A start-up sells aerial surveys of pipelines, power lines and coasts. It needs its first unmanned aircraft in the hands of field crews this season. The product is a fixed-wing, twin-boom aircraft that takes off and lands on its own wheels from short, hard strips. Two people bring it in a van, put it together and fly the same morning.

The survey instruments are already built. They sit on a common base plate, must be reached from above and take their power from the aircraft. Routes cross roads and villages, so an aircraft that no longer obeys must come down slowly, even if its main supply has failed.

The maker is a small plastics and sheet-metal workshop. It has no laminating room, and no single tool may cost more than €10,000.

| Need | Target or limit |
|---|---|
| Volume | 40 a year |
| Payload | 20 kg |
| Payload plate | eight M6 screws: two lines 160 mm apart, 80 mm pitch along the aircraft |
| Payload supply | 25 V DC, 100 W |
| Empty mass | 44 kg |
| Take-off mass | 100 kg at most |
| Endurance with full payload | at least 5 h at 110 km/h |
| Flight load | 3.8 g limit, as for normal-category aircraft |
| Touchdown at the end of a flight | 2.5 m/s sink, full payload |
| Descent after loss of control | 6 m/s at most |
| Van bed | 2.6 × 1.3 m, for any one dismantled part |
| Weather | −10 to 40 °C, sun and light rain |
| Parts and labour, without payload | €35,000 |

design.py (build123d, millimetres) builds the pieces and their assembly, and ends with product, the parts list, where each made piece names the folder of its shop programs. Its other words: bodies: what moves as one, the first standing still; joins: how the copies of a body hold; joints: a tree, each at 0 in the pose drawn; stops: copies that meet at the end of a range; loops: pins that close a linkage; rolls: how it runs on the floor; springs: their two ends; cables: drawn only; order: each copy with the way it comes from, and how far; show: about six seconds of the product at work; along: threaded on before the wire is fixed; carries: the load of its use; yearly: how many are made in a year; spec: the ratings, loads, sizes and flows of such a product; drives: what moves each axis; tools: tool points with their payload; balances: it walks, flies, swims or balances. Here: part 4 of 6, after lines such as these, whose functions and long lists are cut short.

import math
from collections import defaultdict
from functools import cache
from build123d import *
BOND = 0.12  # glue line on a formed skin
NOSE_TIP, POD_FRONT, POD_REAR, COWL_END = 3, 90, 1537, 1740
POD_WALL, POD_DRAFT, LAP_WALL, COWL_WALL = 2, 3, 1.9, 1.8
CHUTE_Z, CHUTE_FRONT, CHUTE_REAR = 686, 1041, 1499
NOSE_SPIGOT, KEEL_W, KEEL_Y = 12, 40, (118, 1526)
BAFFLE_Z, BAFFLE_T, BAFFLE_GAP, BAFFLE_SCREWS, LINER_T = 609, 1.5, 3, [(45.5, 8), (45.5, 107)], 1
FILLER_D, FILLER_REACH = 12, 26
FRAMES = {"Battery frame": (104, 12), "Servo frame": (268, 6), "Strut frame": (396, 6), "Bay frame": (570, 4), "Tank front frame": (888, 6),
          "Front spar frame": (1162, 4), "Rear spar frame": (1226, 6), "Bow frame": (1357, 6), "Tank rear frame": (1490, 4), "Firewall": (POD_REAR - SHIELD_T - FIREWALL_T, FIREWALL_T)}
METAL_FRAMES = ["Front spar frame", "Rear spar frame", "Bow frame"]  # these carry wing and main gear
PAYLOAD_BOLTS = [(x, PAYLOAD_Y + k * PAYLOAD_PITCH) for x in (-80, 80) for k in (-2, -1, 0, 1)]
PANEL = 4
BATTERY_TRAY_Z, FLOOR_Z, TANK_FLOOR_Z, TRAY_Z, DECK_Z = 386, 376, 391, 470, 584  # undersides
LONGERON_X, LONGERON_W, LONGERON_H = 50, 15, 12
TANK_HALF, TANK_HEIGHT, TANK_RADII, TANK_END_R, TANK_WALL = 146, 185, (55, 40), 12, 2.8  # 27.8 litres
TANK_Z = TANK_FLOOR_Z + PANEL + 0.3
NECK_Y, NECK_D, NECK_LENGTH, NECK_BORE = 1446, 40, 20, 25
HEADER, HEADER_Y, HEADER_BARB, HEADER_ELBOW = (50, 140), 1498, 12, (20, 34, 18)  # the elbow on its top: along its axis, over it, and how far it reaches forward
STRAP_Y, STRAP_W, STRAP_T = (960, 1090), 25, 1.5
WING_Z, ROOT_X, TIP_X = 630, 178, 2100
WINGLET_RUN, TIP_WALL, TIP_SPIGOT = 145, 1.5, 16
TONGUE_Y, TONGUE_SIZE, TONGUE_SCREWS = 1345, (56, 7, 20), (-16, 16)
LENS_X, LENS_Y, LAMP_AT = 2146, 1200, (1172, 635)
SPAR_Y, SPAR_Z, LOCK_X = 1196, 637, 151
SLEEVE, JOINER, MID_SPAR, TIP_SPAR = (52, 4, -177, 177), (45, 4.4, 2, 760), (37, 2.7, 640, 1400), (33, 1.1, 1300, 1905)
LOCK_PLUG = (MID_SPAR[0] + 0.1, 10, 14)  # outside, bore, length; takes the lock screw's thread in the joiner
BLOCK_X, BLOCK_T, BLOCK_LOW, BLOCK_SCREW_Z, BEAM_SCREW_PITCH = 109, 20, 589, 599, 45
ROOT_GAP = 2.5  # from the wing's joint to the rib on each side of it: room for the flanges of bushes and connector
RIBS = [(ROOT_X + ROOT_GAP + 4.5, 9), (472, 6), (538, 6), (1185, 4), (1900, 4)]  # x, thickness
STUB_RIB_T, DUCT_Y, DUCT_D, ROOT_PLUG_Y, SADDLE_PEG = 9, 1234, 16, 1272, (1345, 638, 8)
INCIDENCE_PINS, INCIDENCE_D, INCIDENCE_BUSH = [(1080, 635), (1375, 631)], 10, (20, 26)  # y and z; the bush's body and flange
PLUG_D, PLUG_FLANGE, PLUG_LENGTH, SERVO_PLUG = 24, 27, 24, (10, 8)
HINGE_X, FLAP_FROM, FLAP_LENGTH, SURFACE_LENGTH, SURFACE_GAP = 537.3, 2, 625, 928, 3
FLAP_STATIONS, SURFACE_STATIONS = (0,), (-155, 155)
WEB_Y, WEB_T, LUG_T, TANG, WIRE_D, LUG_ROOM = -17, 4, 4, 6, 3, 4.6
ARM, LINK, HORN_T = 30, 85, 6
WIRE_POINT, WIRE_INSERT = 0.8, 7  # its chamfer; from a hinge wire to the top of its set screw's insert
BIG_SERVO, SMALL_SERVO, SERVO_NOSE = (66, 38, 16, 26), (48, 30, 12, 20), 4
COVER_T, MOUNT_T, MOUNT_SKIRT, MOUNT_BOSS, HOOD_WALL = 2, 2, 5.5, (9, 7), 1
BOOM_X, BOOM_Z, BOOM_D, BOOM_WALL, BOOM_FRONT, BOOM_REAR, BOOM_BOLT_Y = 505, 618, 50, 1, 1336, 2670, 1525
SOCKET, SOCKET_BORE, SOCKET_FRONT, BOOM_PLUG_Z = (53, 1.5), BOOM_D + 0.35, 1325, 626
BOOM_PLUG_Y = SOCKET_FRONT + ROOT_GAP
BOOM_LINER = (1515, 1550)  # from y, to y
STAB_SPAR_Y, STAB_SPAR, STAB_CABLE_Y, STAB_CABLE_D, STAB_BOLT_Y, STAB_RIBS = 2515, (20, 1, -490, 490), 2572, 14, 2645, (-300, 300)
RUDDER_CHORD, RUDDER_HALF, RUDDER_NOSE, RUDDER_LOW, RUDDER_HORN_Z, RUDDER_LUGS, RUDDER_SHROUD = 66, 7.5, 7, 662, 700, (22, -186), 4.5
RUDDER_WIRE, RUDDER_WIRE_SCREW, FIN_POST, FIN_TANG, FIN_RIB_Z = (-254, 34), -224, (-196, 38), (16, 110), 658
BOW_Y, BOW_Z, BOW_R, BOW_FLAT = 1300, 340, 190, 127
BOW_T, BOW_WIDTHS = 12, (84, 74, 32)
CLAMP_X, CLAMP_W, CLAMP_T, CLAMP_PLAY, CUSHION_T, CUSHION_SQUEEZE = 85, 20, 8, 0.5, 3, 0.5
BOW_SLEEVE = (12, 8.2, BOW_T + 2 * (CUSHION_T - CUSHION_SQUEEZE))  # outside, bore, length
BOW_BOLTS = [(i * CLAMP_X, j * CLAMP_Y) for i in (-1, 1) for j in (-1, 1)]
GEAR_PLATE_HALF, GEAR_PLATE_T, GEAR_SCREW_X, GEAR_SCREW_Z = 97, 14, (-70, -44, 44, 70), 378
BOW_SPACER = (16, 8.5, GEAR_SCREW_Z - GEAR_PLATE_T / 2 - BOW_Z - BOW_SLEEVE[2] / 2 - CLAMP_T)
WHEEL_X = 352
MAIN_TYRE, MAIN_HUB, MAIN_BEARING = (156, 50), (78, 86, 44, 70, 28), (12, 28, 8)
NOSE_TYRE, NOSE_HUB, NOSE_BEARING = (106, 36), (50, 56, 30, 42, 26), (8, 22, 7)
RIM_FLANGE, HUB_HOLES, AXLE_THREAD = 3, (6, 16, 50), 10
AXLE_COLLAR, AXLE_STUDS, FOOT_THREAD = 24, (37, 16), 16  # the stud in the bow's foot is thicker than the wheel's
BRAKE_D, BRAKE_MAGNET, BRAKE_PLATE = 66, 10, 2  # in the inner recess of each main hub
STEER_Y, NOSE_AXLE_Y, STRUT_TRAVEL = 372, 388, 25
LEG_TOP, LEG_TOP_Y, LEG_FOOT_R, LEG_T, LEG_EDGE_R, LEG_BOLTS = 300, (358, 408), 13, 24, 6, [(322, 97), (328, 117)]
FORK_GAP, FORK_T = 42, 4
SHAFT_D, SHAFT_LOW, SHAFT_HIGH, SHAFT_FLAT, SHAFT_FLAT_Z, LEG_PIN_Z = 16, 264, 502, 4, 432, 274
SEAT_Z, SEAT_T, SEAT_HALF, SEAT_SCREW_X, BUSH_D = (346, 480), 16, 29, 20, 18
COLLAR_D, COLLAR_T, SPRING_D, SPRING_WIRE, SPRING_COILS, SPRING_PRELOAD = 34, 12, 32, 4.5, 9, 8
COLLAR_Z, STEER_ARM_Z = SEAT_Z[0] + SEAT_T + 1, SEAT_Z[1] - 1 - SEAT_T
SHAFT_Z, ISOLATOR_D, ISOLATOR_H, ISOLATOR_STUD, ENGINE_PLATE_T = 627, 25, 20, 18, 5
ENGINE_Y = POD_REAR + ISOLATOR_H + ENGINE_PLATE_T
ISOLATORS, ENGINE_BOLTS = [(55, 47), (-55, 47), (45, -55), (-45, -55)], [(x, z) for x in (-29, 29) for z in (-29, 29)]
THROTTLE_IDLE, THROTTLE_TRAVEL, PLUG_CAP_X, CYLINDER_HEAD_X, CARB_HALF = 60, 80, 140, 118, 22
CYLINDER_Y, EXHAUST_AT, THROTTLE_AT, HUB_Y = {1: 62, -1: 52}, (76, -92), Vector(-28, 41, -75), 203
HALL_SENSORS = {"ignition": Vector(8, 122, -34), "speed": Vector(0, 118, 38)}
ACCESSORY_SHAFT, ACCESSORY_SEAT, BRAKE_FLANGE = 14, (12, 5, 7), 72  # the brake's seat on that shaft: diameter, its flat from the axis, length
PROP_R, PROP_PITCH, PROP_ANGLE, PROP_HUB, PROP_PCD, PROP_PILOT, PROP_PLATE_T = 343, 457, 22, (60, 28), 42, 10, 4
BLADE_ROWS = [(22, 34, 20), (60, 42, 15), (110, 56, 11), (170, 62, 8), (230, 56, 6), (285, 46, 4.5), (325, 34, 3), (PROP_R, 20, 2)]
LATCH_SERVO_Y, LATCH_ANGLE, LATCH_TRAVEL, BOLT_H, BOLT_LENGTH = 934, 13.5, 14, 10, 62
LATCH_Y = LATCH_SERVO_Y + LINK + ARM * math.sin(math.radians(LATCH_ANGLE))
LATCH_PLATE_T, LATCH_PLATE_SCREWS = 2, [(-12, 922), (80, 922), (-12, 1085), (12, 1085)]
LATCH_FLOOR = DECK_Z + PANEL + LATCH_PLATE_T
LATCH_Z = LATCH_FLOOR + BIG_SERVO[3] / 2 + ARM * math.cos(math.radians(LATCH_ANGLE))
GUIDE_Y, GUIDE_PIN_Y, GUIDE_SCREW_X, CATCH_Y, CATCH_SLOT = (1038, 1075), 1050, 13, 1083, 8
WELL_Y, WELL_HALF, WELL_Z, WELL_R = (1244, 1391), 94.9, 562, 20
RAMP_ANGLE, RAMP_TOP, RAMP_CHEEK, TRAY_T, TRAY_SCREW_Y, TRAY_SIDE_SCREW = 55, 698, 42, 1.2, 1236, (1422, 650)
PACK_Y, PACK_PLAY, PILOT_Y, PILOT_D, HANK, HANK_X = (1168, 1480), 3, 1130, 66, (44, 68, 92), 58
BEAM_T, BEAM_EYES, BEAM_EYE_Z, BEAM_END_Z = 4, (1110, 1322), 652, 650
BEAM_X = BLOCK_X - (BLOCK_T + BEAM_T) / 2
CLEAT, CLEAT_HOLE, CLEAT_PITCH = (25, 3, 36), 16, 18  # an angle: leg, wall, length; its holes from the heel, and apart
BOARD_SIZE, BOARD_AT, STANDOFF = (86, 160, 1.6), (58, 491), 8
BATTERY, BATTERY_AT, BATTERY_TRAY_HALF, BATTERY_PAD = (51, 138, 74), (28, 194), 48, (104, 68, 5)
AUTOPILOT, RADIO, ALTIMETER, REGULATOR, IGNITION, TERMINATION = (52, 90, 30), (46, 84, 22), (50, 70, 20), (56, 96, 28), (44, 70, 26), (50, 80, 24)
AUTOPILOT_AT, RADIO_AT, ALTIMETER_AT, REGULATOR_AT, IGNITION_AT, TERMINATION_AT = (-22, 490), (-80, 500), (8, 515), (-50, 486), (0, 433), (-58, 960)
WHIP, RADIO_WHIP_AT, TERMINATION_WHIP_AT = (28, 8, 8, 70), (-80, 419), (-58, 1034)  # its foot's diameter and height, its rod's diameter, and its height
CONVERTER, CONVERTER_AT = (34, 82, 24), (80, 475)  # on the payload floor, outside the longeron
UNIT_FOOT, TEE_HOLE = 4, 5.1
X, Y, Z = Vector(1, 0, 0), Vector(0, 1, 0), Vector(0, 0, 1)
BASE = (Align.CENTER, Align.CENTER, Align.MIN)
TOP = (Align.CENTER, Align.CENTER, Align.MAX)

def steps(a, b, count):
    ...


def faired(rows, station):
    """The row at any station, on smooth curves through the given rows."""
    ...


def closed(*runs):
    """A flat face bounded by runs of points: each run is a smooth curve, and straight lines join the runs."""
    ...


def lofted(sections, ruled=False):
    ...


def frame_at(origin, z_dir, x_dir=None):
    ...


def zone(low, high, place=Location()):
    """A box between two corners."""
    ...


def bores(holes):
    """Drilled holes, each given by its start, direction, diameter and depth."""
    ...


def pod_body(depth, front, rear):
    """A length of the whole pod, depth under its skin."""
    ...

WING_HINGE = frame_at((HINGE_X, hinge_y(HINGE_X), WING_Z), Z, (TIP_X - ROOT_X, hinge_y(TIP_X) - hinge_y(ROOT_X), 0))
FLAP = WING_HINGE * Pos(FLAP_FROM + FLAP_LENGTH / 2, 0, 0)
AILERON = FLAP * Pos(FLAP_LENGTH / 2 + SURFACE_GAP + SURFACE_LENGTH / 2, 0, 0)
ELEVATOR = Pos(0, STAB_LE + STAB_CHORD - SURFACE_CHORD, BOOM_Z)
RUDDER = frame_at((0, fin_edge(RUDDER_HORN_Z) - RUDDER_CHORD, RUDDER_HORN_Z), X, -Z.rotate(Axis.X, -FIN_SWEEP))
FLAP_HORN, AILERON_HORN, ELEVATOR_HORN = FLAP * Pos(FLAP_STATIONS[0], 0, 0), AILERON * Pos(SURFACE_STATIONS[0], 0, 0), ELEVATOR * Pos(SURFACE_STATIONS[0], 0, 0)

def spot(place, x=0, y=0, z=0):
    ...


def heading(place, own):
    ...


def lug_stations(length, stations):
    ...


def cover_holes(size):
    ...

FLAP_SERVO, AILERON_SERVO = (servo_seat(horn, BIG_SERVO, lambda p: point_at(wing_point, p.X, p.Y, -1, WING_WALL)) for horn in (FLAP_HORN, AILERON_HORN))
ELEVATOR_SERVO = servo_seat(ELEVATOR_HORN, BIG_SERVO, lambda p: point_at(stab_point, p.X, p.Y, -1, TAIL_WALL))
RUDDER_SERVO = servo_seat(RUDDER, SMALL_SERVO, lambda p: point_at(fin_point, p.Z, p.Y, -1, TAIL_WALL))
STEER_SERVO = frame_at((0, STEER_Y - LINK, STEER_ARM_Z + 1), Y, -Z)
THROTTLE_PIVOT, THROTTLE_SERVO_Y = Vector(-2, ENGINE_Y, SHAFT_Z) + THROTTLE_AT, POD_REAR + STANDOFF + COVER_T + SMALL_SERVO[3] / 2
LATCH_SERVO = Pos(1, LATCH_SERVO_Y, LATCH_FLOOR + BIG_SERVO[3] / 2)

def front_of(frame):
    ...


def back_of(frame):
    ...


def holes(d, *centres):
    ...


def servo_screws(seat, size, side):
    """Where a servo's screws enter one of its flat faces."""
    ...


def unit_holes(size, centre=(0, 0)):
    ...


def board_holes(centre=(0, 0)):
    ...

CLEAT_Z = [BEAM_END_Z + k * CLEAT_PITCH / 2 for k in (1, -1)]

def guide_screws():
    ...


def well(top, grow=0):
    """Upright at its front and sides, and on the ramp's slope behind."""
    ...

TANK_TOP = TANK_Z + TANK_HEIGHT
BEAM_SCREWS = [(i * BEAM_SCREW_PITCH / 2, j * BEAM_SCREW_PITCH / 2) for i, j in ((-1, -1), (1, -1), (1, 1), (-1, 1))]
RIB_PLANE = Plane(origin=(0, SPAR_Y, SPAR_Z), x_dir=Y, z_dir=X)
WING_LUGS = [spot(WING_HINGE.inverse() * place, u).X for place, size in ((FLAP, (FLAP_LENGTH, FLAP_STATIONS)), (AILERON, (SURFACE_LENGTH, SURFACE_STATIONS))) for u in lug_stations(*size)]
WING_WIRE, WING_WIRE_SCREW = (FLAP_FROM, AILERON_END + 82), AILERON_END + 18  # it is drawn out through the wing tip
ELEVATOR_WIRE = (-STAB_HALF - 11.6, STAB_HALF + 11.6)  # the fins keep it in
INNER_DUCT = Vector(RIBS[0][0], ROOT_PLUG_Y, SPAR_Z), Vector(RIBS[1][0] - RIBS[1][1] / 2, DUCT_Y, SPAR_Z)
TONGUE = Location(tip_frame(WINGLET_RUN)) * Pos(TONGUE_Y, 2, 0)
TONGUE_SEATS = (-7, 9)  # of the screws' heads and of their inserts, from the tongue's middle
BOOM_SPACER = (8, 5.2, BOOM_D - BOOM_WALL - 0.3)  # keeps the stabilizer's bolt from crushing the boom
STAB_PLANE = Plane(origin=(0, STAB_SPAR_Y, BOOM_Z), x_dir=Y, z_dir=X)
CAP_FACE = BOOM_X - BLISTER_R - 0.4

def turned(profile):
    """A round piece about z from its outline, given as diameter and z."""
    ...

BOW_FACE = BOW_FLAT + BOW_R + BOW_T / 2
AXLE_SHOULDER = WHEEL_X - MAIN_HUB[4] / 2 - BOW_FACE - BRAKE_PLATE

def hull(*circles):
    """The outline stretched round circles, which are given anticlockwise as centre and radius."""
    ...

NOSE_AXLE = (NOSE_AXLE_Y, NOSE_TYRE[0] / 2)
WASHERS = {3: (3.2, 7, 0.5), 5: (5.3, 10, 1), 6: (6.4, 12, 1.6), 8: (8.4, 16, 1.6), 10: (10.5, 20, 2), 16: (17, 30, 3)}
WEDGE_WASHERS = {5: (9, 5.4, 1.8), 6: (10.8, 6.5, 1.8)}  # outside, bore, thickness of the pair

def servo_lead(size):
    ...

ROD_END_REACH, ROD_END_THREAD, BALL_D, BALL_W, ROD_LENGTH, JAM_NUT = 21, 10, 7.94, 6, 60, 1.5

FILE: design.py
def make_propeller_brake():
    """From the engine plate forward; its flange lies under the engine's four screws."""
    with BuildPart() as magnet:
        with BuildSketch():
            RectangleRounded(BRAKE_FLANGE, BRAKE_FLANGE, 7)
            add(holes(6.6, *ENGINE_BOLTS), mode=Mode.SUBTRACT)
        extrude(amount=BRAKE_PLATE)
        Cylinder(BRAKE_D / 2, BRAKE_MAGNET, align=BASE)
        Hole(13)
    return magnet.part


def accessory_seat(play=0):
    d, flat_x, _ = ACCESSORY_SEAT
    with BuildSketch() as seat:
        Circle(d / 2 + play)
        with Locations((flat_x + play, 0)):
            Rectangle(d, d, align=(Align.MIN, Align.CENTER), mode=Mode.SUBTRACT)
    return seat.sketch


ARMATURE_WEB, ARMATURE_END = BRAKE_PLATE + ACCESSORY_SEAT[2] + 2.2, BRAKE_MAGNET + 4


def make_propeller_armature():
    """Its hub sits on the flat of the accessory shaft, and a sunk screw draws it against the shoulder."""
    with BuildPart() as armature:
        add(turned([(5.5, BRAKE_PLATE), (24, BRAKE_PLATE), (24, BRAKE_MAGNET + 0.2), (BRAKE_D, BRAKE_MAGNET + 0.2), (BRAKE_D, ARMATURE_END), (11, ARMATURE_END), (11, ARMATURE_WEB), (5.5, ARMATURE_WEB)]))
        extrude(accessory_seat(0.02), amount=BRAKE_PLATE + ACCESSORY_SEAT[2] + 0.5, mode=Mode.SUBTRACT)
    return armature.part


def make_brake_armature():
    """Three studs drive it from the hub's lightening holes."""
    web, (_, d, pcd) = AXLE_SHOULDER + BRAKE_PLATE, HUB_HOLES
    with BuildPart() as armature:
        add(turned([(30, BRAKE_MAGNET + 0.2), (BRAKE_D, BRAKE_MAGNET + 0.2), (BRAKE_D, web), (30, web)]))
        with Locations((0, 0, web)):
            with PolarLocations(pcd / 2, 3):
                Cylinder(d / 2 - 0.1, 6, align=BASE)
    return armature.part


def make_strap(inside):
    """A webbing loop round an outline."""
    with BuildPart() as strap:
        with BuildSketch():
            add(inside(STRAP_T))
            add(inside(0), mode=Mode.SUBTRACT)
        extrude(amount=STRAP_W / 2, both=True)
    return strap.part


def round_tank(grow):
    low, high = TANK_RADII
    half = [((LONGERON_X + LONGERON_W / 2, FLOOR_Z - LONGERON_H), 0.1), ((TANK_HALF - low, TANK_Z + low), low + 0.1), ((TANK_HALF - high, TANK_Z + TANK_HEIGHT - high), high + 0.1)]
    return hull(*[(centre, r + grow) for centre, r in half + [((-x, y), r) for (x, y), r in half[::-1]]])


def round_battery(grow):
    half, low, high = BATTERY[0] / 2, BATTERY_TRAY_Z, BATTERY_TRAY_Z + PANEL + BATTERY[2]
    return hull(*[(corner, 0.1 + grow) for corner in ((half, low), (half, high), (-half, high), (-half, low))])


STOPPER_TUBES = {"feed": (6, 0, 8), "vent": (-6, 0, 5)}  # x, y, diameter
STOPPER_D, STOPPER_REACH = 28, 17  # its cap screws up to swell it to this size behind the neck's wall


def make_tank_stopper():
    with BuildPart() as stopper:
        Cylinder(STOPPER_D / 2, 12, align=TOP)
        Cylinder(18, 4, align=BASE)
        for x, y, d in STOPPER_TUBES.values():
            with Locations((x, y)):
                Cylinder(d / 2, 2 * STOPPER_REACH)
                Hole(d / 2 - 0.75)
    return stopper.part


def make_filler_valve():
    """Shuts itself when the fuelling nozzle is drawn out. Its flange lies on z = 0."""
    return turned([(6.5, 1.5), (17, 1.5), (18, 0), (FILLER_D, 0), (FILLER_D, -12), (8, -12), (8, -FILLER_REACH), (6.5, -FILLER_REACH)])


def make_grommet(size):
    bore, groove, lips, wall = size
    return turned([(bore, 1.5), (lips - 2, 1.5), (lips, 0), (groove, 0), (groove, -wall), (lips, -wall), (lips - 2, -wall - 1.5), (bore, -wall - 1.5)])


def make_antenna():
    with BuildPart() as puck:
        Cylinder(24, 14, align=TOP)
        fillet(puck.edges().sort_by(Axis.Z)[-1], 4)
    return puck.part


def make_toggle_switch(size):
    bush, length, case, lever, reach, terminals = size
    with BuildPart() as switch:
        with Locations((0, 0, -POD_WALL - BOND)):
            Box(*case, align=TOP)
            Box(case[0] * 0.75, 0.8, case[2] + terminals, align=TOP)
            Cylinder(bush / 2, length, align=BASE)
            Cylinder(lever / 2, length + reach, align=BASE)
    return switch.part


def make_lamp():
    with BuildPart() as led:
        Cylinder(2.5, 8.6, align=BASE)
        fillet(led.edges().sort_by(Axis.Z)[-1], 2.3)
        Cylinder(2.9, 1, align=BASE)
        Box(3, 0.5, 4, align=TOP)
    return led.part


def make_parachute():
    """The canopy in its bag. All of it lies behind or over the sleeve, so it is free on any line from straight up to the ramp's slope."""
    inset, clear = TRAY_T + PACK_PLAY, SLEEVE[0] / 2 + PACK_PLAY
    half = WELL_HALF - inset
    with BuildPart() as pack:
        add(Pos(0, 0, -PACK_PLAY) * well(800, -inset))
        add(zone((-half, SPAR_Y + clear, DECK_Z + PANEL + 4), (half, WELL_Y[0] + 60, 800)))
        add(zone((-half, PACK_Y[0], SPAR_Z + clear), (half, WELL_Y[0], 800)))
        add(zone((-100, 0, 0), (100, PACK_Y[1], 790)), mode=Mode.INTERSECT)
        add(pod_body(POD_WALL + PACK_PLAY + 1.5, PILOT_Y, CHUTE_REAR), mode=Mode.INTERSECT)
    return pack.part


def make_pilot_chute():
    """Squeezed on its spring between deck and hatch; it throws the hatch, and draws the bag by its tongue."""
    with BuildPart() as chute:
        with Locations((0, PILOT_Y, DECK_Z + PANEL)):
            Cylinder(PILOT_D / 2, 200, align=BASE)
        add(pod_body(POD_WALL - 0.3, CHUTE_FRONT, SPAR_Y), mode=Mode.INTERSECT)
    return chute.part


def make_bridle():
    """The front and the rear leg of one side, coiled in their pouch."""
    with BuildPart() as hank:
        Box(*HANK, align=BASE)
        fillet(hank.edges().filter_by(Axis.X), 14)
    return hank.part


def make_isolator():
    with BuildPart() as mount:
        Cylinder(ISOLATOR_D / 2, ISOLATOR_H, align=BASE)
        with Locations((0, 0, ISOLATOR_H / 2)):
            Cylinder(3, ISOLATOR_H + 2 * ISOLATOR_STUD)
    return mount.part


BAFFLE_LUGS = [Vector(side * x, y, BAFFLE_Z + BAFFLE_T - SHAFT_Z) for side in (1, -1) for x, y in BAFFLE_SCREWS]


def make_engine():
    with BuildPart() as engine:
        with BuildSketch(Plane.XZ):
            RectangleRounded(76, 76, 9)
        extrude(amount=-10)
        add(Rot(-90, 0, 0) * turned([(0, 10), (70, 10), (84, 18), (84, 104), (46, 132), (40, 132), (40, 160), (20.1, 160), (20.1, 120), (0, 120)]))
        for side, y in CYLINDER_Y.items():
            with Locations(frame_at((0, y, 0), X * side)):
                Cylinder(28, CYLINDER_HEAD_X, align=BASE)
                Cylinder(8, PLUG_CAP_X, align=BASE)
                with Locations(*[(0, 0, x) for x in range(CYLINDER_HEAD_X, 54, -9)]):
                    Cylinder(39, 2.5, align=TOP)  # cooling fins
            add(zone((side * EXHAUST_AT[0] - 14, y - 19, -42), (side * EXHAUST_AT[0] + 14, y + 19, 0)))  # exhaust flange
            with Locations(*[(side * (x - 6), y, BAFFLE_Z + BAFFLE_T - SHAFT_Z) for x, y in BAFFLE_SCREWS]):
                Box(21, 10, 11, align=BASE)  # lugs for the baffles
        with Locations((0, THROTTLE_AT.Y, -66)):
            Box(2 * CARB_HALF, 44, 56)
            with Locations((0, 0, -28)):
                Cone(20, 15, 16, align=TOP)  # intake trumpet
        add(bores([(at, Y * at.Y - at, 9, 20) for at in HALL_SENSORS.values()]))
        add(bores([((0, 0, 0), Y, ACCESSORY_SHAFT + 0.2, 125), ((-CARB_HALF, THROTTLE_AT.Y, THROTTLE_AT.Z), X, 6.1, 12), *[((x, 0, z), Y, 6, 10) for x, z in ENGINE_BOLTS], *[(at, Z, 3, 9) for at in BAFFLE_LUGS]]), mode=Mode.SUBTRACT)
    return engine.part


def make_silencer():
    """Its flange's middle is the origin."""
    drop = EXHAUST_AT[1] + 42
    with BuildPart() as silencer:
        with Locations((0, 10, drop)):
            Cylinder(24, 84, rotation=(90, 0, 0))
        fillet(silencer.edges().filter_by(GeomType.CIRCLE), 6)
        Box(24, 34, -drop, align=TOP)
        add(bores([((0, 0, drop), Y, 20, 95)]))
        add(bores([((0, 48, drop), Y, 18, 48)]), mode=Mode.SUBTRACT)
    return silencer.part


ACCESSORY_SHOULDER = -ENGINE_PLATE_T - BRAKE_PLATE
ACCESSORY_END = ACCESSORY_SHOULDER - ACCESSORY_SEAT[2]


def make_crankshaft():
    """About z, from the engine's mounting face: the shaft with its propeller hub and pilot, and the accessory shaft at its other end."""
    with BuildPart() as shaft:
        extrude(accessory_seat(), amount=ACCESSORY_END)
        add(turned([(0, ACCESSORY_SHOULDER), (ACCESSORY_SHAFT, ACCESSORY_SHOULDER), (ACCESSORY_SHAFT, 120.2), (20, 120.2), (20, 170), (36, 170), (36, HUB_Y - 16), (56, HUB_Y - 16), (56, HUB_Y), (PROP_PILOT - 0.1, HUB_Y), (PROP_PILOT - 0.1, HUB_Y + 34), (0, HUB_Y + 34)]))
        with Locations((0, 0, HUB_Y)):
            with PolarLocations(PROP_PCD / 2, 6):
                Cylinder(2.5, 16, align=TOP, mode=Mode.SUBTRACT)  # M5
        add(bores([((0, 0, ACCESSORY_END), Z, 5, 14)]), mode=Mode.SUBTRACT)  # M5
    return shaft.part


def make_generator_stator():
    return turned([(40, 138), (62, 138), (62, 158), (40, 158)])


def make_generator_rotor():
    return turned([(63.5, 138), (74, 138), (74, 170), (20, 170), (20, 163), (63.5, 163)])


def make_propeller():
    """About z; the blades lie along x, and are left-handed, so that they push toward -z."""
    def section(r):
        chord, thick = faired(BLADE_ROWS, r)
        twist = min(math.degrees(math.atan(PROP_PITCH / (2 * math.pi * r))), 0.45 * r)
        place = Location((r, 0, PROP_HUB[1] / 2), (-twist, 0, 0))
        return closed([spot(place, 0, chord / 2 * math.cos(a), thick / 2 * math.sin(a) * (1 + 0.35 * math.cos(a))) for a in steps(0, math.pi, 9)],
                      [spot(place, 0, chord / 2 * math.cos(a), thick / 2 * math.sin(a) * (1 + 0.35 * math.cos(a))) for a in steps(math.pi, 2 * math.pi, 9)])

    blade = lofted([section(r) for r in steps(BLADE_ROWS[0][0], PROP_R, 12)])
    with BuildPart() as propeller:
        Cylinder(PROP_HUB[0] / 2, PROP_HUB[1], align=BASE, rotation=(0, 0, 90))
        with PolarLocations(0, 2):
            add(blade)
        Hole(PROP_PILOT / 2)
        with PolarLocations(PROP_PCD / 2, 6):
            Hole(2.6)
    return propeller.part


# ---------------------------------------------------------------- Assembly

places, bodies = defaultdict(list), defaultdict(list, airframe=[])
joins, joints, loops, stops, drives, springs, cables = [], [], [], [], [], [], []
HAND = {1: "left", -1: "right"}
HOME = Location()


def listed(vector):
    return [round(v, 4) + 0 for v in vector]


def with_washers(seats, d):
    return [(point + out * WASHERS[d][2], out) for point, out in seats]


class Bench:
    """Builds one group. Places and moves are given for the left side; a bench for the right side mirrors them."""

    def __init__(self, side=1, body="airframe"):
        self.side, self.body, self.steps = side, body, []

    def point(self, p):
        return Vector(self.side * Vector(p).X, Vector(p).Y, Vector(p).Z)

    def place(self, name, place=HOME, flip=X, body=None, glued=(), pressed=()):
        """flip: the piece's own axis that is reversed on the right side."""
        plane = Plane(place)
        x, z = (self.point(way) * (self.side if flip == own else 1) for way, own in ((plane.x_dir, X), (plane.z_dir, Z)))
        places[name].append(frame_at(self.point(plane.origin), z, x))
        copy = f"{name}-{len(places[name])}"
        bodies[body or self.body].append(copy)
        joins.extend([[copy, other, "glue"] for other in glued] + [[copy, other, "press"] for other in pressed])
        return copy

    def fit(self, copies, *moves, **words):
        step, moves = {"put": copies, **words}, [self.point(move) for move in moves]
        if len(moves) == 1:
            step.update({"from": listed(moves[0].normalized()), "travel": round(moves[0].length)})
        elif moves:
            step["path"] = [listed(move) for move in moves]
        self.steps.append(step)

    def put(self, name, place=HOME, *moves, **words):
        copy = self.place(name, place, **words)
        self.fit([copy], *moves)
        return copy

    def fasten(self, name, seats, travel=None, **words):
        """Screws, nuts, washers or inserts, each given by its seat and the way out."""
        travel = travel or 4 + int(name.rpartition("x")[2])
        return [self.put(name, frame_at(point, out), out * travel, **words) for point, out in seats]

    def bolt(self, name, d, seats):
        self.fasten(f"Washer M{d}", seats, 6)
        self.fasten(name, with_washers(seats, d))

    def locked(self, name, d, seats, **words):
        """Screws on wedge-locking washers, where the engine shakes them."""
        self.fasten(f"Wedge washer M{d}", seats, 6, **words)
        self.fasten(name, [(point + out * WEDGE_WASHERS[d][2], out) for point, out in seats], **words)

    def tie(self, name, place, *held):
        strap = self.place(name, place)
        self.fit([strap], in_place="tied")
        joins.extend([strap, other, "tie"] for other in held)
        return strap

    def pour(self, name, place, *wetted):
        self.fit([self.place(name, place, glued=wetted)], in_place="poured")

    def take(self, name, bench, *moves, **words):
        self.steps.append({"group": name, "steps": bench.steps})
        self.fit([f"@{name}"], *moves, **words)

    def hinge(self, name, on, moves, at, axis, **words):
        joints.append({"name": name, "type": "hinge", "on": on, "moves": moves, "at": listed(self.point(at)), "axis": listed(self.point(axis) * self.side), **words})

    def cable(self, d, *points, finish="black rubber"):
        """A point may come with its direction."""
        way = lambda p: [listed(self.point(q)) for q in (p if isinstance(p, list) else [p])]
        cables.append({"d": d, "finish": finish, "through": [["airframe", *way(p)] for p in points]})


SERVOS = {"Large servo": (BIG_SERVO, 4, 12, 200), "Small servo": (SMALL_SERVO, 1.5, 4.5, 300)}  # size, rated and peak N m, degrees a second
BALL_X = -(HORN_T + BALL_W) / 2 - WASHERS[3][2]


def plug_place(seat, size, turn=0):
    return seat * Location(servo_lead(size), (turn, 0, 0))


def lead_of(seat, size, turn=0):
    """Where a lead enters its servo's plug, and its direction there."""
    place = plug_place(seat, size, turn)
    return [spot(place, -SERVO_PLUG[1] / 2, -SERVO_PLUG[0] / 2 - 2), heading(place, Y)]


def run_by(seat, *points):
    """A cable's points with their directions, given in a servo's frame."""
    return [[spot(seat, *at), heading(seat, way)] for at, way in points]


def service_loop(seat):
    """A turn of slack beside a large servo: it comes out on its cover, and is unplugged outside."""
    return [*run_by(seat, ((-55, -26, 2), Y), ((-40, -10, 2), X), ((-25, -25, 0), -Y), ((-25, -40, -2), -Y), ((-12.5, -52, -2), X)), lead_of(seat, BIG_SERVO)]


def fit_servo(bench, name, kind, horn, seat, screw, wall, turn=0):
    """The servo stands on a wall under its -z face; its arm lies parallel to the horn."""
    size, rated, peak, speed = SERVOS[kind]
    unit = [bench.place(kind, seat, flip=Z), bench.place(f"{kind} arm", horn * Pos(spot(horn.inverse() * seat)), flip=Y, body=f"{name} servo arm")]
    down = heading(seat, -Z)
    bench.fit(unit, -down * 40)
    bench.fasten(screw, [(point + down * wall, down) for point in servo_screws(seat, size, -1)])
    bench.put("Servo plug", plug_place(seat, size, turn), heading(seat, -X) * 8, flip=Z, pressed=unit[:1])
    bench.hinge(f"{name} servo", "airframe", f"{name} servo arm", spot(seat), heading(seat, -X))
    drives.append({"joint": name, "by": unit, "rated": rated, "peak": peak, "speed": speed})


def fit_link(bench, name, horn, seat, body, bolted, move=None):
    """A rod with two ball ends from the servo's arm to the horn, which is tapped or takes a bolt."""
    axis = heading(horn, X)
    far = spot(horn, BALL_X, 0, -ARM)
    near = far + spot(seat) - spot(horn)
    run = (far - near).normalized()
    link = Bench(bench.side, f"{name} link")
    link.put("Push rod", frame_at((near + far) / 2 + run * ROD_LENGTH / 2, run))
    for end, out, holder in ((near, -run, f"{name} servo arm"), (far, run, body)):
        eye = frame_at(end, out, axis.cross(out))
        link.put("Jam nut M3", eye * Pos(0, 0, -ROD_END_REACH - JAM_NUT), out * 14)
        link.fit([link.place("Rod end", eye), link.place("Rod end ball", eye, body=holder)], out * 14)
    for end, holder in ((near, f"{name} servo arm"), (far, body)):
        link.fasten("Washer M3", [(end + axis * BALL_W / 2, axis)], 4, body=holder)
    bench.take(f"{name} link", link, move or -axis * 10)
    bench.fasten("Cap screw M3x10", [(near - axis * BALL_W / 2, -axis)], body=f"{name} servo arm")
    bench.fasten("Cap screw M3x20" if bolted else "Cap screw M3x10", [(far - axis * BALL_W / 2, -axis)], body=body)
    if bolted:
        bench.fasten("Lock nut M3", [(spot(horn, HORN_T / 2, 0, -ARM), axis)], 8, body=body)
    bench.hinge(f"{name} link", f"{name} servo arm", f"{name} link", near, axis)
    loops.append({"between": [f"{name} link", body], "at": listed(bench.point(far)), "axis": listed(bench.point(axis))})


def fit_mount(bench, name, size, seat, skin, place=HOME):
    up = heading(seat, Z)
    mount = bench.put(f"{name} servo mount".capitalize(), place, up * 30, glued=[skin])
    bench.fasten("Insert M3x5", [(spot(seat, x, y, -size[3] / 2), -up) for x, y in cover_holes(size)], pressed=[mount])
    return mount


def fit_drive(bench, name, kind, horn, seat, travel):
    """A servo on its cover, screwed to the mount in the skin and linked to its hinged surface."""
    size, down = SERVOS[kind][0], heading(seat, -Z)
    cover = Bench(bench.side)
    cover.put(f"{kind} cover", seat * Pos(0, 0, -(size[3] + COVER_T) / 2), flip=Z)
    fit_servo(cover, name, kind, horn, seat, "Button screw M3x6", COVER_T)
    bench.take(f"{name} servo", cover, down * 45)
    bench.fasten("Button screw M3x6", [(spot(seat, x, y, -size[3] / 2 - COVER_T), down) for x, y in cover_holes(size)])
    fit_link(bench, name, horn, seat, name, True)
    bench.hinge(name, "airframe", name, spot(horn), heading(horn, -X), range=travel)


def fit_web(bench, name, hinge, stations, glued, move=None):
    aft = heading(hinge, Y)
    web_copy = bench.put(name, hinge * frame_at((0, WEB_Y - WEB_T / 2, 0), -Y, X), move or aft * 60, flip=Z, glued=glued)
    for u in stations:
        bench.put("Hinge lug", hinge * frame_at((u, 0, 0), X, Y), aft * 30, flip=Z, glued=[web_copy])
    return web_copy


def fit_surface(bench, name, kind, middle, length, stations):
    """A flap, an aileron or the elevator, from two skins, its ribs and its foam."""
    surface, over = Bench(bench.side, name), Rot(0, 180, 0)
    skins = [surface.put(f"{kind} skin", middle * over)]
    ribs = [surface.put("Hinge rib" if k else "Horn rib", middle * Pos(u, 0, 0), Z * 50, glued=skins) for k, u in enumerate(stations)]
    skins.append(surface.put(f"{kind} skin", middle, Z * 30, glued=[*skins, *ribs]))
    surface.pour(f"{kind} foam", middle, *skins)
    for end in (middle, middle * over):
        surface.put("End rib", end * Pos(length / 2, 0, 0), heading(end, X) * 20, flip=Z, glued=skins)
    bench.take(name, surface, heading(middle, Y) * 40)


def wire_screw(hinge, station, depth):
    """The seat of a hinge wire's set screw, or of its insert."""
    return [(spot(hinge, station, 0, -depth), heading(hinge, -Z))]


def build_wing_tip(side):
    hand, tip = HAND[side].capitalize(), Bench(side)
    shell = tip.put(f"{hand} wing tip")
    tip.put("Red lamp" if side > 0 else "Green lamp", frame_at((LENS_X, *LAMP_AT), X), X * 30, glued=[shell])
    tip.put(f"{hand} lens", HOME, X * 60, glued=[shell])
    tip.fasten("Insert M3x5", wire_screw(WING_HINGE, WING_WIRE_SCREW, WIRE_INSERT), 14, pressed=[shell])
    seats, across_tongue = [TONGUE * Pos(x, 0, -TONGUE_SIZE[2] / 2) for x in TONGUE_SCREWS], heading(TONGUE, Y)
    tip.fasten("Insert M3x5", [(spot(seat, y=TONGUE_SEATS[1]), across_tongue) for seat in seats], 20, pressed=[shell])
    tip.put(f"{hand} winglet", HOME, heading(TONGUE, Z) * 30)
    tip.fasten("Cap screw M3x16", [(spot(seat, y=TONGUE_SEATS[0]), -across_tongue) for seat in seats], 30)
    return tip, shell


def fit_bushes(bench, rib, way):
    """way: from the wing's joint into the rib."""
    return [bench.put("Incidence bush", frame_at(Vector(ROOT_X, *at) + way * ROOT_GAP, way), -way * 20, glued=[rib]) for at in INCIDENCE_PINS]


def build_wing(side):
    """Its skeleton is bonded in a jig that pins ribs and saddle at their stations, and sets the incidence."""
    hand, wing, spar_line = HAND[side], Bench(side), frame_at((0, SPAR_Y, SPAR_Z), X, Z)
    spars = [wing.put("Joiner", spar_line, flip=Y)]
    wing.put("Lock plug", frame_at((LOCK_X - LOCK_PLUG[2] / 2, SPAR_Y, SPAR_Z), X, Y), -X * 170, glued=spars)
    spars.append(wing.put("Middle spar", spar_line, X * 130, flip=Y, glued=spars))
    spars.append(wing.put("Tip spar", Pos(0, SPAR_Y, SPAR_Z), X * 130, flip=Y, glued=spars[-1:]))
    ribs = []
    for number, (x, _) in enumerate(RIBS, 1):
        spar = next(copy for copy, size in zip(spars, (JOINER, MID_SPAR, TIP_SPAR)) if x < size[3])
        ribs.append(wing.put(f"Wing rib {number}", Pos(x, 0, 0) * RIB_PLANE.location, X * (TIP_SPAR[3] + 10 - x), flip=Z, glued=[spar]))
        if number == 2:
            saddle = wing.put(f"{hand.capitalize()} boom saddle", HOME, X * (TIP_SPAR[3] + 10 - x), glued=[spar, ribs[-1]])
    joins.append([ribs[2], saddle, "glue"])
    wing.put("Socket", frame_at((BOOM_X, BOOM_PLUG_Y, BOOM_PLUG_Z), Y, X), Y * 250, glued=[saddle])
    wing.put("Boom socket", frame_at((BOOM_X, 0, BOOM_Z), Y, Z), Y * 230, flip=Y, glued=[saddle])
    for bush, at in zip(fit_bushes(wing, ribs[0], X), INCIDENCE_PINS):
        wing.put("Dowel 10x24", frame_at((ROOT_X - 12.5, *at), X), -X * 20, glued=[bush])
    web_copy = fit_web(wing, "Wing web", WING_HINGE, WING_LUGS, ribs[3:])
    lower = Bench(side)
    skins = [lower.put(f"{hand.capitalize()} lower wing skin")]
    mounts = [fit_mount(lower, f"{hand} {name}", BIG_SERVO, seat, skins[0]) for name, seat in (("flap", FLAP_SERVO), ("aileron", AILERON_SERVO))]
    wing.take(f"{hand} lower skin", lower, -Z * 90)
    skins.append(wing.put(f"{hand.capitalize()} upper wing skin", HOME, Z * 90, glued=skins))
    joins.extend([skin, other, "glue"] for skin in skins for other in (*ribs, web_copy, saddle))
    wing.pour(f"{hand.capitalize()} inner wing foam", HOME, *skins, spars[0])
    wing.pour(f"{hand.capitalize()} outer wing foam", HOME, *skins, *spars, web_copy, *mounts)
    wing.put("Plug", frame_at((ROOT_X, ROOT_PLUG_Y, SPAR_Z), X, Y), -X * 30, glued=ribs[:1])
    fit_surface(wing, f"{hand} flap", "Flap", FLAP, FLAP_LENGTH, FLAP_STATIONS)
    fit_surface(wing, f"{hand} aileron", "Aileron", AILERON, SURFACE_LENGTH, SURFACE_STATIONS)
    fit_drive(wing, f"{hand} flap", "Large servo", FLAP_HORN, FLAP_SERVO, [0, 30])
    fit_drive(wing, f"{hand} aileron", "Large servo", AILERON_HORN, AILERON_SERVO, [-20, 15])
    tip, shell = build_wing_tip(side)
    wing.take(f"{hand} tip", tip, X * 30)
    joins.extend([shell, skin, "glue"] for skin in skins)
    wing.put("Wing hinge wire", WING_HINGE, heading(WING_HINGE, X) * (WING_WIRE[1] + 20), flip=Y)
    wing.fasten("Set screw M3x5", wire_screw(WING_HINGE, WING_WIRE_SCREW, WIRE_D / 2 + 5), 14)

    def duct(dy, dz, *stations):
        mouth, run = INNER_DUCT[0] + Vector(0, dy, dz), INNER_DUCT[1] - INNER_DUCT[0]
        return [[(ROOT_X + PLUG_LENGTH, mouth.Y, mouth.Z), X], *[[mouth + run * f, run.normalized()] for f in (0.15, 0.9)], *[[(x, DUCT_Y + dy, mouth.Z), X] for x in (INNER_DUCT[1].X, *stations)]]
    wing.cable(5, *duct(4.5, 0, RIBS[1][0] + 4), [(BOOM_X - 7, DUCT_Y + 16, SPAR_Z - 3), X + Y], [(BOOM_X, BOOM_PLUG_Y - PLUG_LENGTH, BOOM_PLUG_Z), Y])
    wing.cable(4, *duct(0, -4.5, spot(FLAP_SERVO).X - 85), *service_loop(FLAP_SERVO))
    wing.cable(4, *duct(0, 4.5, spot(AILERON_SERVO).X - 75), *service_loop(AILERON_SERVO))
    wing.cable(2.5, *duct(-4.5, 0, TIP_X - TIP_SPIGOT), [(TIP_X + 14, LAMP_AT[0] + 30, LAMP_AT[1]), -Y + X * 0.3], [(LENS_X - 4, *LAMP_AT), X])
    return wing


def boom_run(dx):
    """A cable from the plug in a boom's nose, through the liner past its bolt."""
    return [[(BOOM_X + dx / 3, BOOM_PLUG_Y + PLUG_LENGTH, BOOM_PLUG_Z), Y], *[[(BOOM_X + dx, y, BOOM_Z + 9), Y] for y in (BOOM_LINER[0], STAB_SPAR_Y)]]


def build_boom(side, hinge):
    """The boom with the fin's root and post, which carry the fin's bending into it."""
    spine = Bench(side)
    boom = spine.put("Boom", frame_at((BOOM_X, 0, BOOM_Z), Z, Y), flip=Z)
    spine.put("Boom liner", frame_at((BOOM_X, BOOM_LINER[0], BOOM_Z), Y, -X), -Y * 230, glued=[boom])
    bung = spine.put("Boom bung", frame_at((BOOM_X, BOOM_FRONT, BOOM_Z), Y, -X), -Y * 20, glued=[boom])
    spine.put("Plug", frame_at((BOOM_X, BOOM_PLUG_Y, BOOM_PLUG_Z), Y, X), -Y * 30, glued=[bung])
    root = spine.put("Fin root", Pos(BOOM_X, 0, 0), Y * 30, glued=[boom])
    return spine, [boom, root, fit_web(spine, "Fin post", hinge, RUDDER_LUGS, [root], heading(hinge, -X) * 80)]


def build_fin(side):
    hand, fin, shift = HAND[side], Bench(side), Pos(BOOM_X, 0, 0)
    hinge, seat = shift * RUDDER, shift * RUDDER_SERVO
    skins = [fin.put(f"{hand.capitalize()} outer fin skin", shift)]
    spine, skeleton = build_boom(side, hinge)
    fin.take(f"{hand} boom", spine, -X * 60)
    skeleton += [fin.put(f"Fin rib {number}", Pos(BOOM_X, 0, FIN_RIB_Z), -X * 40, flip=Z) for number in (1, 2)]
    inner = Bench(side)
    skins.append(inner.put(f"{hand.capitalize()} inner fin skin", shift, glued=skins))
    fit_mount(inner, f"{hand} rudder", SMALL_SERVO, seat, skins[1], shift)
    fin.take(f"{hand} inner fin skin", inner, -X * 70)
    joins.extend([skin, other, "glue"] for skin in skins for other in skeleton)
    fin.pour(f"{hand.capitalize()} fin foam", shift, *skins)
    fin.pour("Ventral foam", shift, *skins)
    fin.put(f"{hand.capitalize()} rudder", hinge, heading(hinge, Y) * 5.5, -X * 30, body=f"{hand} rudder")
    tip = fin.put("Fin tip", shift, Z * 20, glued=skins)
    fin.put("Rudder hinge wire", hinge, heading(hinge, -X) * 310, flip=Y)
    screw = Bench()  # both fins have the same tip, so its screw is on the right of each
    screw.fasten("Insert M3x5", wire_screw(Pos(side * BOOM_X, 0, 0) * RUDDER, RUDDER_WIRE_SCREW, WIRE_INSERT), pressed=[tip])
    screw.fasten("Set screw M3x5", wire_screw(Pos(side * BOOM_X, 0, 0) * RUDDER, RUDDER_WIRE_SCREW, WIRE_D / 2 + 5))
    fin.steps += screw.steps
    fin.put("Skid", shift, -Z * 20, glued=skins)
    fit_drive(fin, f"{hand} rudder", "Small servo", hinge, seat, [-25, 25])
    slack = run_by(seat, ((60, -60, 5), -X - Y * 0.4), ((30, -65, 6), -X), ((17, -52, 5), Y), ((30, -39, 4), X), ((43, -52, 2), -Y), ((28, -65, 1), -X), ((0, -45, 0), Y))
    fin.cable(4, *boom_run(12), [(BOOM_X + 2, BOOM_REAR - 6, BOOM_Z + 11), Y], [(BOOM_X, BOOM_REAR + 14, BOOM_Z + 27), Z], *slack, lead_of(seat, SMALL_SERVO))
    return fin


def build_tail():
    tail = Bench()
    spar = tail.put("Stabilizer spar", Pos(0, STAB_SPAR_Y, BOOM_Z))
    ribs = [tail.put("Stabilizer rib", Pos(x, 0, 0) * STAB_PLANE.location, X * (STAB_SPAR[3] + 10 - x), glued=[spar]) for x in STAB_RIBS]
    web_copy = fit_web(tail, "Stabilizer web", ELEVATOR, lug_stations(SURFACE_LENGTH, SURFACE_STATIONS), ribs)
    lower = Bench()
    skins = [lower.put("Lower stabilizer skin")]
    mount = fit_mount(lower, "elevator", BIG_SERVO, ELEVATOR_SERVO, skins[0])
    tail.take("lower stabilizer skin", lower, -Z * 50)
    skins.append(tail.put("Upper stabilizer skin", HOME, Z * 50, glued=skins))
    joins.extend([skin, other, "glue"] for skin in skins for other in (*ribs, web_copy))
    tail.pour("Stabilizer foam", HOME, *skins, spar, web_copy, mount)
    fit_surface(tail, "elevator", "Aileron", ELEVATOR, SURFACE_LENGTH, SURFACE_STATIONS)
    tail.put("Elevator hinge wire", ELEVATOR, X * (2 * ELEVATOR_WIRE[1] + 10))
    fit_drive(tail, "elevator", "Large servo", ELEVATOR_HORN, ELEVATOR_SERVO, [-25, 25])
    for side in HAND:
        end = Bench(side)
        turn = HOME if side > 0 else Pos(0, 0, 2 * BOOM_Z) * Rot(0, 180, 0)
        cap = tail.put("Stabilizer cap", turn, X * side * 40, glued=[spar, *skins])
        end.fasten("Insert M5x8", [(Vector(CAP_FACE - 0.1, STAB_BOLT_Y, BOOM_Z), X)], pressed=[cap])
        end.take(f"{HAND[side]} fin", build_fin(side), X * 60)
        end.fasten("Boom spacer", [(Vector(BOOM_X + BOOM_D / 2 - BOOM_SPACER[2], STAB_BOLT_Y, BOOM_Z), X)], 60)
        end.fasten("Cap screw M5x60", [(Vector(BOOM_X + BOOM_D / 2, STAB_BOLT_Y, BOOM_Z), X)])
        tail.steps += end.steps
    right = Bench(-1)
    run = [*boom_run(-12), [(BOOM_X + 2, STAB_CABLE_Y - 20, BOOM_Z + 3), Y], *[[(x, STAB_CABLE_Y, BOOM_Z), -X] for x in (BOOM_X - 18, 76 - spot(ELEVATOR_SERVO).X)]]
    turn = run_by(ELEVATOR_SERVO, ((-44, -28, 7), X), ((-30, -42, 6), -Y), ((-43, -56, 4), -X), ((-56, -42, 2), Y))
    tail.cable(4, *[[right.point(p) for p in pair] for pair in run], *turn, *service_loop(ELEVATOR_SERVO))
    return tail


def build_wheel(side, name, kind, middle, carrier, sizes):
    """middle: the frame of the wheel's centre, z along its axle."""
    hub_size, bearing = sizes
    wheel, out = Bench(side, name), heading(middle, Z)
    hub = wheel.put(f"{kind} hub", middle)
    wheel.put(f"{kind} bearing spacer", middle * Pos(0, 0, bearing[2] - hub_size[4] / 2), out * 40, body=carrier)
    for turn in (HOME, Rot(180, 0, 0)):
        seat = middle * turn * Pos(0, 0, hub_size[4] / 2 - bearing[2])
        wheel.fit([wheel.place(f"{kind} bearing outer ring", seat, pressed=[hub]), wheel.place(f"{kind} bearing inner ring", seat, body=carrier)], heading(seat, Z) * 25)
    wheel.put(f"{kind} tyre", middle, out * 60, pressed=[hub])
    wheel.hinge(name, carrier, name, spot(middle), out)
    return wheel

def fit_main_gear(pod):
    """The pod lies on its back."""
    jaw = BOW_SLEEVE[2] / 2
    bolts = lambda high: [(Vector(x, BOW_Y + y, BOW_Z + high), -Z) for x, y in BOW_BOLTS]

    def clamps(up):
        for side, hand in HAND.items():
            bar, at = Bench(side), Pos(CLAMP_X, BOW_Y, BOW_Z + up * jaw)
            clamp = bar.put("Bow clamp", at * Pos(0, 0, up * CLAMP_T / 2))
            bar.put("Bow cushion", at * Pos(0, 0, -up * CUSHION_T / 2), -Z * up * 10, glued=[clamp])
            pod.take(f"{hand} {'upper' if up > 0 else 'lower'} clamp", bar, -Z * 30)

    pod.fasten("Bow spacer", bolts(jaw + CLAMP_T + BOW_SPACER[2]), 30)
    clamps(1)
    pod.put("Main bow", Pos(0, BOW_Y, BOW_Z), -Z * 30)
    pod.fasten("Bow sleeve", bolts(jaw), 30)
    clamps(-1)
    pod.bolt("Cap screw M8x60", 8, bolts(-jaw - CLAMP_T))
    for side, hand in HAND.items():
        leg, face = Bench(side), frame_at((BOW_FACE, BOW_Y, MAIN_TYRE[0] / 2), X, Y)
        leg.fit([leg.place("Brake magnet", face), leg.place("Brake armature", face, body=f"{hand} wheel")], X * 20)
        leg.put("Main axle", face * Pos(0, 0, BRAKE_PLATE), X * 50)
        leg.take(f"{hand} wheel", build_wheel(side, f"{hand} wheel", "Main", face * Pos(0, 0, WHEEL_X - BOW_FACE), "airframe", (MAIN_HUB, MAIN_BEARING)), X * 60)
        seats = [(spot(face, z=-BOW_T), -X), (spot(face, z=BRAKE_PLATE + AXLE_SHOULDER + MAIN_HUB[4]), X)]
        for nut, d, seat in zip(("Foot nut M16", "Lock nut M10"), (FOOT_THREAD, AXLE_THREAD), seats):
            leg.fasten(f"Washer M{d}", [seat], 30)
            leg.fasten(nut, with_washers([seat], d), 30)
        pod.steps += leg.steps


STRUT = Pos(0, STEER_Y, 0) * Rot(0, 0, 180)
STEER_HORN = frame_at((0, STEER_Y, STEER_ARM_Z + 1), X, -Z)


def fit_strut(pod):
    seats = []
    for z, turn in zip(SEAT_Z, (HOME, Rot(180, 0, 0))):
        bearing, middle = Bench(), Pos(0, STEER_Y, z + SEAT_T / 2)
        seats.append(bearing.put("Strut seat", middle))
        flange = middle * turn * Pos(0, 0, SEAT_T / 2)
        seats.append(bearing.put("Flanged bush", flange, heading(flange, Z) * 20, pressed=seats[-1:]))
        pod.take(f"strut seat at {z}", bearing, -Y * 30)
        pod.bolt("Cap screw M6x16", 6, [(Vector(side * SEAT_SCREW_X, back_of("Strut frame"), z + SEAT_T / 2), Y) for side in HAND])
    collar = pod.put("Spring collar", STRUT * Pos(0, 0, COLLAR_Z), -Y * 50, body="nose strut")
    pod.put("Steering arm", STRUT * Pos(0, 0, STEER_ARM_Z), -Y * 50, body="steering arm")
    spring = pod.put("Strut spring", STRUT * Pos(0, 0, COLLAR_Z + COLLAR_T), -Y * 50, body="steering arm")
    pod.put("Strut shaft", STRUT, -Z * 180, body="nose strut")
    pod.put("Spring pin 4x30", frame_at((15, STEER_Y, COLLAR_Z + COLLAR_T / 2), X, Y), X * 36, body="nose strut", pressed=[collar])
    pod.hinge("steering", "airframe", "steering arm", (0, STEER_Y, STEER_ARM_Z), Z, range=[-30, 30])
    joints.append({"name": "nose strut", "type": "slide", "on": "steering arm", "moves": "nose strut", "at": [0, STEER_Y, STEER_ARM_Z], "axis": [0, 0, 1], "range": [0, STRUT_TRAVEL]})
    springs.append({"copy": spring, "from": ["nose strut", [0, STEER_Y, COLLAR_Z + COLLAR_T]], "to": ["steering arm", [0, STEER_Y, STEER_ARM_Z]]})
    stops.extend([{"joint": "nose strut", "at": 0, "between": [collar, seats[1]]}, {"joint": "nose strut", "at": STRUT_TRAVEL, "between": ["Bump stop-1", seats[0]]}])


def fit_nose_leg(pod):
    leg, side_view = Bench(body="nose strut"), frame_at((0, 0, 0), X, Y)
    leg_copy = leg.put("Nose leg", side_view)
    for side in HAND:
        leg.fasten("Fork spacer", [(Vector(side * LEG_T / 2, *centre), X * side) for centre in LEG_BOLTS], 10)
        leg.put("Fork plate", Pos(side * (FORK_GAP + FORK_T) / 2, 0, 0) * side_view, X * side * 10)
    face = FORK_GAP / 2 + FORK_T
    leg.fasten("Cap screw M5x60", [(Vector(face, *centre), X) for centre in LEG_BOLTS])
    leg.fasten("Lock nut M5", [(Vector(-face, *centre), -X) for centre in LEG_BOLTS], 14)
    wheel = build_wheel(1, "nose wheel", "Nose", frame_at((0, *NOSE_AXLE), X), "nose strut", (NOSE_HUB, NOSE_BEARING))
    wheel.fasten("Axle spacer", [(Vector(side * NOSE_HUB[4] / 2, *NOSE_AXLE), X * side) for side in HAND], 10, body="nose strut")
    leg.take("nose wheel", wheel, Y * 90)
    leg.fasten("Cap screw M8x60", [(Vector(face, *NOSE_AXLE), X)])
    leg.fasten("Lock nut M8", [(Vector(-face, *NOSE_AXLE), -X)], 14)
    leg.put("Bump stop", Pos(0, STEER_Y, LEG_TOP), Z * 10, glued=[leg_copy])
    pod.take("nose leg", leg, -Z * 70)
    pod.put("Spring pin 4x24", frame_at((LEG_T / 2, STEER_Y, LEG_PIN_Z), X, Y), X * 28, body="nose strut", pressed=[leg_copy])


def frame_place(name):
    return frame_at((0, front_of(name) + FRAMES[name][1] / 2, 0), -Y, X)


def level(z):
    return Pos(0, 0, z + PANEL / 2)


def fit_unit(bench, name, size, place, panel, screw="Cap screw M3x8", wall=PANEL):
    """A boxed unit is screwed on from its own side, into nuts that stay in the panel."""
    up = heading(place, Z)
    bench.fasten("Tee nut", [(spot(place, x, y, -wall), -up) for x, y in unit_holes(size)], 6, glued=[panel])
    bench.put(name, place, up * 20)
    bench.fasten(screw, [(spot(place, x, y, UNIT_FOOT), up) for x, y in unit_holes(size)], size[2] + 14)


AUTOPILOT_PLACE, RADIO_PLACE, BOARD_PLACE = Pos(*AUTOPILOT_AT, TRAY_Z + PANEL), Pos(*RADIO_AT, TRAY_Z + PANEL), Pos(*BOARD_AT, TRAY_Z + PANEL + STANDOFF)
ALTIMETER_PLACE, REGULATOR_PLACE, TERMINATION_PLACE = Pos(*ALTIMETER_AT, FLOOR_Z + PANEL), Pos(*REGULATOR_AT, FLOOR_Z + PANEL), Pos(*TERMINATION_AT, DECK_Z + PANEL)
CONVERTER_PLACE = Pos(*CONVERTER_AT, FLOOR_Z + PANEL)
IGNITION_PLACE, STOPPER = frame_at((IGNITION_AT[0], POD_REAR, IGNITION_AT[1]), Y, Z), Pos(0, NECK_Y, TANK_TOP + NECK_LENGTH)
HEADER_PLACE, PACK_TOP = frame_at((0, HEADER_Y, DECK_Z + PANEL + HEADER[0] / 2), X, Y), BATTERY_TRAY_Z + PANEL + BATTERY[2]
LATCH_HORN = LATCH_SERVO * Pos(0, LINK, 0) * Rot(180 - LATCH_ANGLE, 0, 0)
THROTTLE_HORN = frame_at(THROTTLE_PIVOT, -Y.rotate(Axis.X, -THROTTLE_IDLE), X)
ENGINE = Pos(0, ENGINE_Y, SHAFT_Z)
CRANK = ENGINE * frame_at((0, 0, 0), Y, X.rotate(Axis.Y, -PROP_ANGLE))
BRAKE_PLACE, ARMATURE_PLACE = ENGINE * frame_at((0, -ENGINE_PLATE_T, 0), -Y, X), CRANK * Location((0, 0, -ENGINE_PLATE_T), (180, 0, 0))


def build_deck():
    deck, latch, slide = Bench(), Bench(), Bench()
    panel = deck.put("Deck", level(DECK_Z))
    fit_unit(deck, "Termination unit", TERMINATION, TERMINATION_PLACE, panel)
    deck.put("Whip", Pos(*TERMINATION_WHIP_AT, DECK_Z + PANEL), Z * 20, glued=[panel])
    deck.tie("Header strap", frame_at((0, HEADER_Y, 0), X, Y), deck.put("Header tank", HEADER_PLACE, Z * 20), panel)
    guide = slide.put("Latch guide")
    slide.fasten("Insert M3x5", [(Vector(x, y, LATCH_FLOOR), -Z) for x, y in guide_screws()], pressed=[guide])
    bolt = slide.put("Latch bolt", frame_at((0, LATCH_Y, LATCH_Z), X, Y), -Y * 60, body="latch bolt")
    pin = slide.put("Dowel 3x16", frame_at((-8, GUIDE_PIN_Y, LATCH_Z), X), X * 20, glued=[guide])
    latch.put("Latch plate", Pos(0, 0, LATCH_FLOOR - LATCH_PLATE_T / 2))
    latch.take("latch guide", slide, Z * 20)
    latch.fasten("Button screw M3x6", [(Vector(x, y, DECK_Z + PANEL), -Z) for x, y in guide_screws()])
    fit_servo(latch, "latch", "Large servo", LATCH_HORN, LATCH_SERVO, "Button screw M3x6", LATCH_PLATE_T, -90)
    drives[-1].update({key: round(drives[-1][key] * 1000 / ARM) for key in ("rated", "peak")}, speed=round(math.radians(drives[-1]["speed"]) * ARM))
    fit_link(latch, "latch", LATCH_HORN, LATCH_SERVO, "latch bolt", False)
    deck.fasten("Tee nut", [(Vector(x, y, DECK_Z), -Z) for x, y in (*LATCH_PLATE_SCREWS, (0, TRAY_SCREW_Y))], 6, glued=[panel])
    deck.take("latch", latch, Z * 40)
    deck.fasten("Button screw M3x6", [(Vector(x, y, LATCH_FLOOR), Z) for x, y in LATCH_PLATE_SCREWS])
    joints.append({"name": "latch", "type": "slide", "on": "airframe", "moves": "latch bolt", "at": [0, GUIDE_PIN_Y, LATCH_Z], "axis": [0, -1, 0], "range": [0, LATCH_TRAVEL]})
    stops.extend({"joint": "latch", "at": end, "between": [bolt, pin]} for end in (0, LATCH_TRAVEL))
    return deck, panel


def cradle(name):
    """A metal frame with the sponge strips that keep it off the tank."""
    bench = Bench()
    frame = bench.put(name, frame_place(name))
    for turn in (HOME, Rot(0, 180, 0)):
        bench.put("Tank cushion", frame_place(name) * turn, Y * 15, glued=[frame])
    return bench, frame


def end_frame(name, y, way, *glued):
    """A frame at one end of the tank, with its sponge pad."""
    bench = Bench()
    frame = bench.put(name, frame_place(name), glued=glued)
    bench.put("Tank pad", frame_at((0, y, TANK_Z + TANK_HEIGHT / 2), way, X), way * 10, glued=[frame])
    return bench, frame


def build_frames():
    """Frames and floors go together along y round the tank, each with what it carries."""
    pod = Bench()
    floor = pod.put("Tank floor", level(TANK_FLOOR_Z))
    tank = pod.put("Fuel tank", HOME, Z * 30)
    pod.put("Tank stopper", STOPPER, Z * 24, pressed=[tank])
    benches, metal_frames = zip(*map(cradle, METAL_FRAMES))
    pod.take("front spar frame", benches[0], Y * 345)
    gear = Bench()
    gear.put("Gear plate", Pos(0, BOW_Y, GEAR_SCREW_Z))
    gear.take("rear spar frame", benches[1], -Y * 20)
    gear.take("bow frame", benches[2], Y * 20)
    gear.bolt("Cap screw M5x16", 5, [(Vector(x, y, GEAR_SCREW_Z), way) for x in GEAR_SCREW_X for y, way in ((front_of("Rear spar frame"), -Y), (back_of("Bow frame"), Y))])
    pod.take("gear frames", gear, Y * 285)
    bench, rear_frame = end_frame("Tank rear frame", front_of("Tank rear frame"), -Y, floor)
    pod.take("tank rear frame", bench, Y * 20)
    deck, panel = build_deck()
    pod.take("deck", deck, Z * 60)
    joins.extend([[panel, rear_frame, "glue"], *[[board, frame, "glue"] for board in (panel, floor) for frame in metal_frames]])
    bench, front_frame = end_frame("Tank front frame", back_of("Tank front frame"), Y, floor, panel)
    pod.take("tank front frame", bench, -Y * 50)
    longerons = [pod.put("Longeron", Pos(side * LONGERON_X, (front_of("Servo frame") + back_of("Front spar frame")) / 2, FLOOR_Z - LONGERON_H / 2), -Y * 360,
                         glued=[front_frame, metal_frames[0]]) for side in HAND]
    for y in STRAP_Y:
        pod.tie("Tank strap", frame_at((0, y, 0), -Y, X), tank)
    bay_frame = pod.put("Bay frame", frame_place("Bay frame"), -Y * 320, glued=longerons)
    payload_floor = pod.put("Payload floor", level(FLOOR_Z), -Y * 640, glued=[*longerons, front_frame, bay_frame])
    pod.fasten("Nut plate M6", [(Vector(x, y, FLOOR_Z), Z) for x, y in PAYLOAD_BOLTS], -10, glued=[payload_floor])
    fit_unit(pod, "Altimeter", ALTIMETER, ALTIMETER_PLACE, payload_floor)
    fit_unit(pod, "Regulator", REGULATOR, REGULATOR_PLACE, payload_floor)
    fit_unit(pod, "Payload converter", CONVERTER, CONVERTER_PLACE, payload_floor)
    avionics = Bench()
    tray = avionics.put("Avionics tray", level(TRAY_Z))
    fit_unit(avionics, "Autopilot", AUTOPILOT, AUTOPILOT_PLACE, tray)
    fit_unit(avionics, "Radio", RADIO, RADIO_PLACE, tray)
    avionics.put("Whip", Pos(*RADIO_WHIP_AT, TRAY_Z + PANEL), Z * 20, glued=[tray])
    avionics.fasten("Standoff", [(Vector(x, y, TRAY_Z + PANEL), Z) for x, y in board_holes(BOARD_AT)], 10)
    avionics.fasten("Button screw M3x8", [(Vector(x, y, TRAY_Z), -Z) for x, y in board_holes(BOARD_AT)])
    avionics.put("Power board", BOARD_PLACE, Z * 30)
    avionics.fasten("Button screw M3x5", [(spot(BOARD_PLACE, x, y, BOARD_SIZE[2]), Z) for x, y in board_holes()])
    pod.take("avionics", avionics, -Y * 20)
    joins.append([tray, bay_frame, "glue"])
    strut = Bench()
    strut.put("Strut frame", frame_place("Strut frame"), glued=[tray, payload_floor, *longerons])
    fit_strut(strut)
    pod.take("strut frame", strut, -Y * 150)
    steering = Bench()
    servo_frame = steering.put("Servo frame", frame_place("Servo frame"), glued=longerons)
    fit_servo(steering, "steering", "Large servo", STEER_HORN, STEER_SERVO, "Button screw M3x12", FRAMES["Servo frame"][1])
    steering.put("Battery pad", frame_at((0, front_of("Servo frame") - BATTERY_PAD[2] / 2, 0), -Y, X), -Y * 10, glued=[servo_frame])
    pod.take("steering servo", steering, -Y * 50)
    fit_link(pod, "steering", STEER_HORN, STEER_SERVO, "steering arm", False)
    battery_tray = pod.put("Battery tray", level(BATTERY_TRAY_Z), -Y * 20, glued=[servo_frame])
    nose = Bench()
    former = nose.put("Battery frame", glued=[battery_tray])
    nose.fasten("Insert M4x6", trim_screws(0), pressed=[former])
    pod.take("battery frame", nose, -Y * 20)
    centre = Bench()
    sleeve = centre.put("Centre sleeve", frame_at((0, SPAR_Y, SPAR_Z), X, Z))
    for side in HAND:
        centre.put("Bridle beam", Pos(side * BEAM_X, 0, 0) * RIB_PLANE.location, X * side * 110, glued=[sleeve])
        centre.put("Wing block", Pos(side * BLOCK_X, 0, 0) * RIB_PLANE.location, X * side * 90, glued=[sleeve])
        centre.fasten("Button screw M5x16", [(Vector(side * (BEAM_X - BEAM_T / 2), SPAR_Y + y, SPAR_Z + z), -X * side) for y, z in BEAM_SCREWS])
    pod.take("centre sleeve", centre, Z * 60)
    pod.bolt("Cap screw M8x20", 8, [(Vector(side * BLOCK_X, y, BLOCK_SCREW_Z), way) for side in HAND for y, way in ((front_of("Front spar frame"), -Y), (back_of("Rear spar frame"), Y))])
    pod.take("power unit", build_power_unit(panel), Y * 60)
    cleats = lambda x, way: [(Vector(side * x, front_of("Firewall") - CLEAT_HOLE, z), X * side * way) for side in HAND for z in CLEAT_Z]
    pod.bolt("Cap screw M5x16", 5, cleats(BEAM_X + BEAM_T / 2, 1))
    pod.fasten("Lock nut M5", cleats(BEAM_X - BEAM_T / 2 - CLEAT[1], -1), 10)
    pod.put("Keel strip", HOME, -Z * 90, glued=[f"{name}-1" for name in FRAMES if KEEL_Y[0] < front_of(name) < front_of("Bow frame")])  # further aft it slopes, and only the shells hold it
    return pod, sleeve
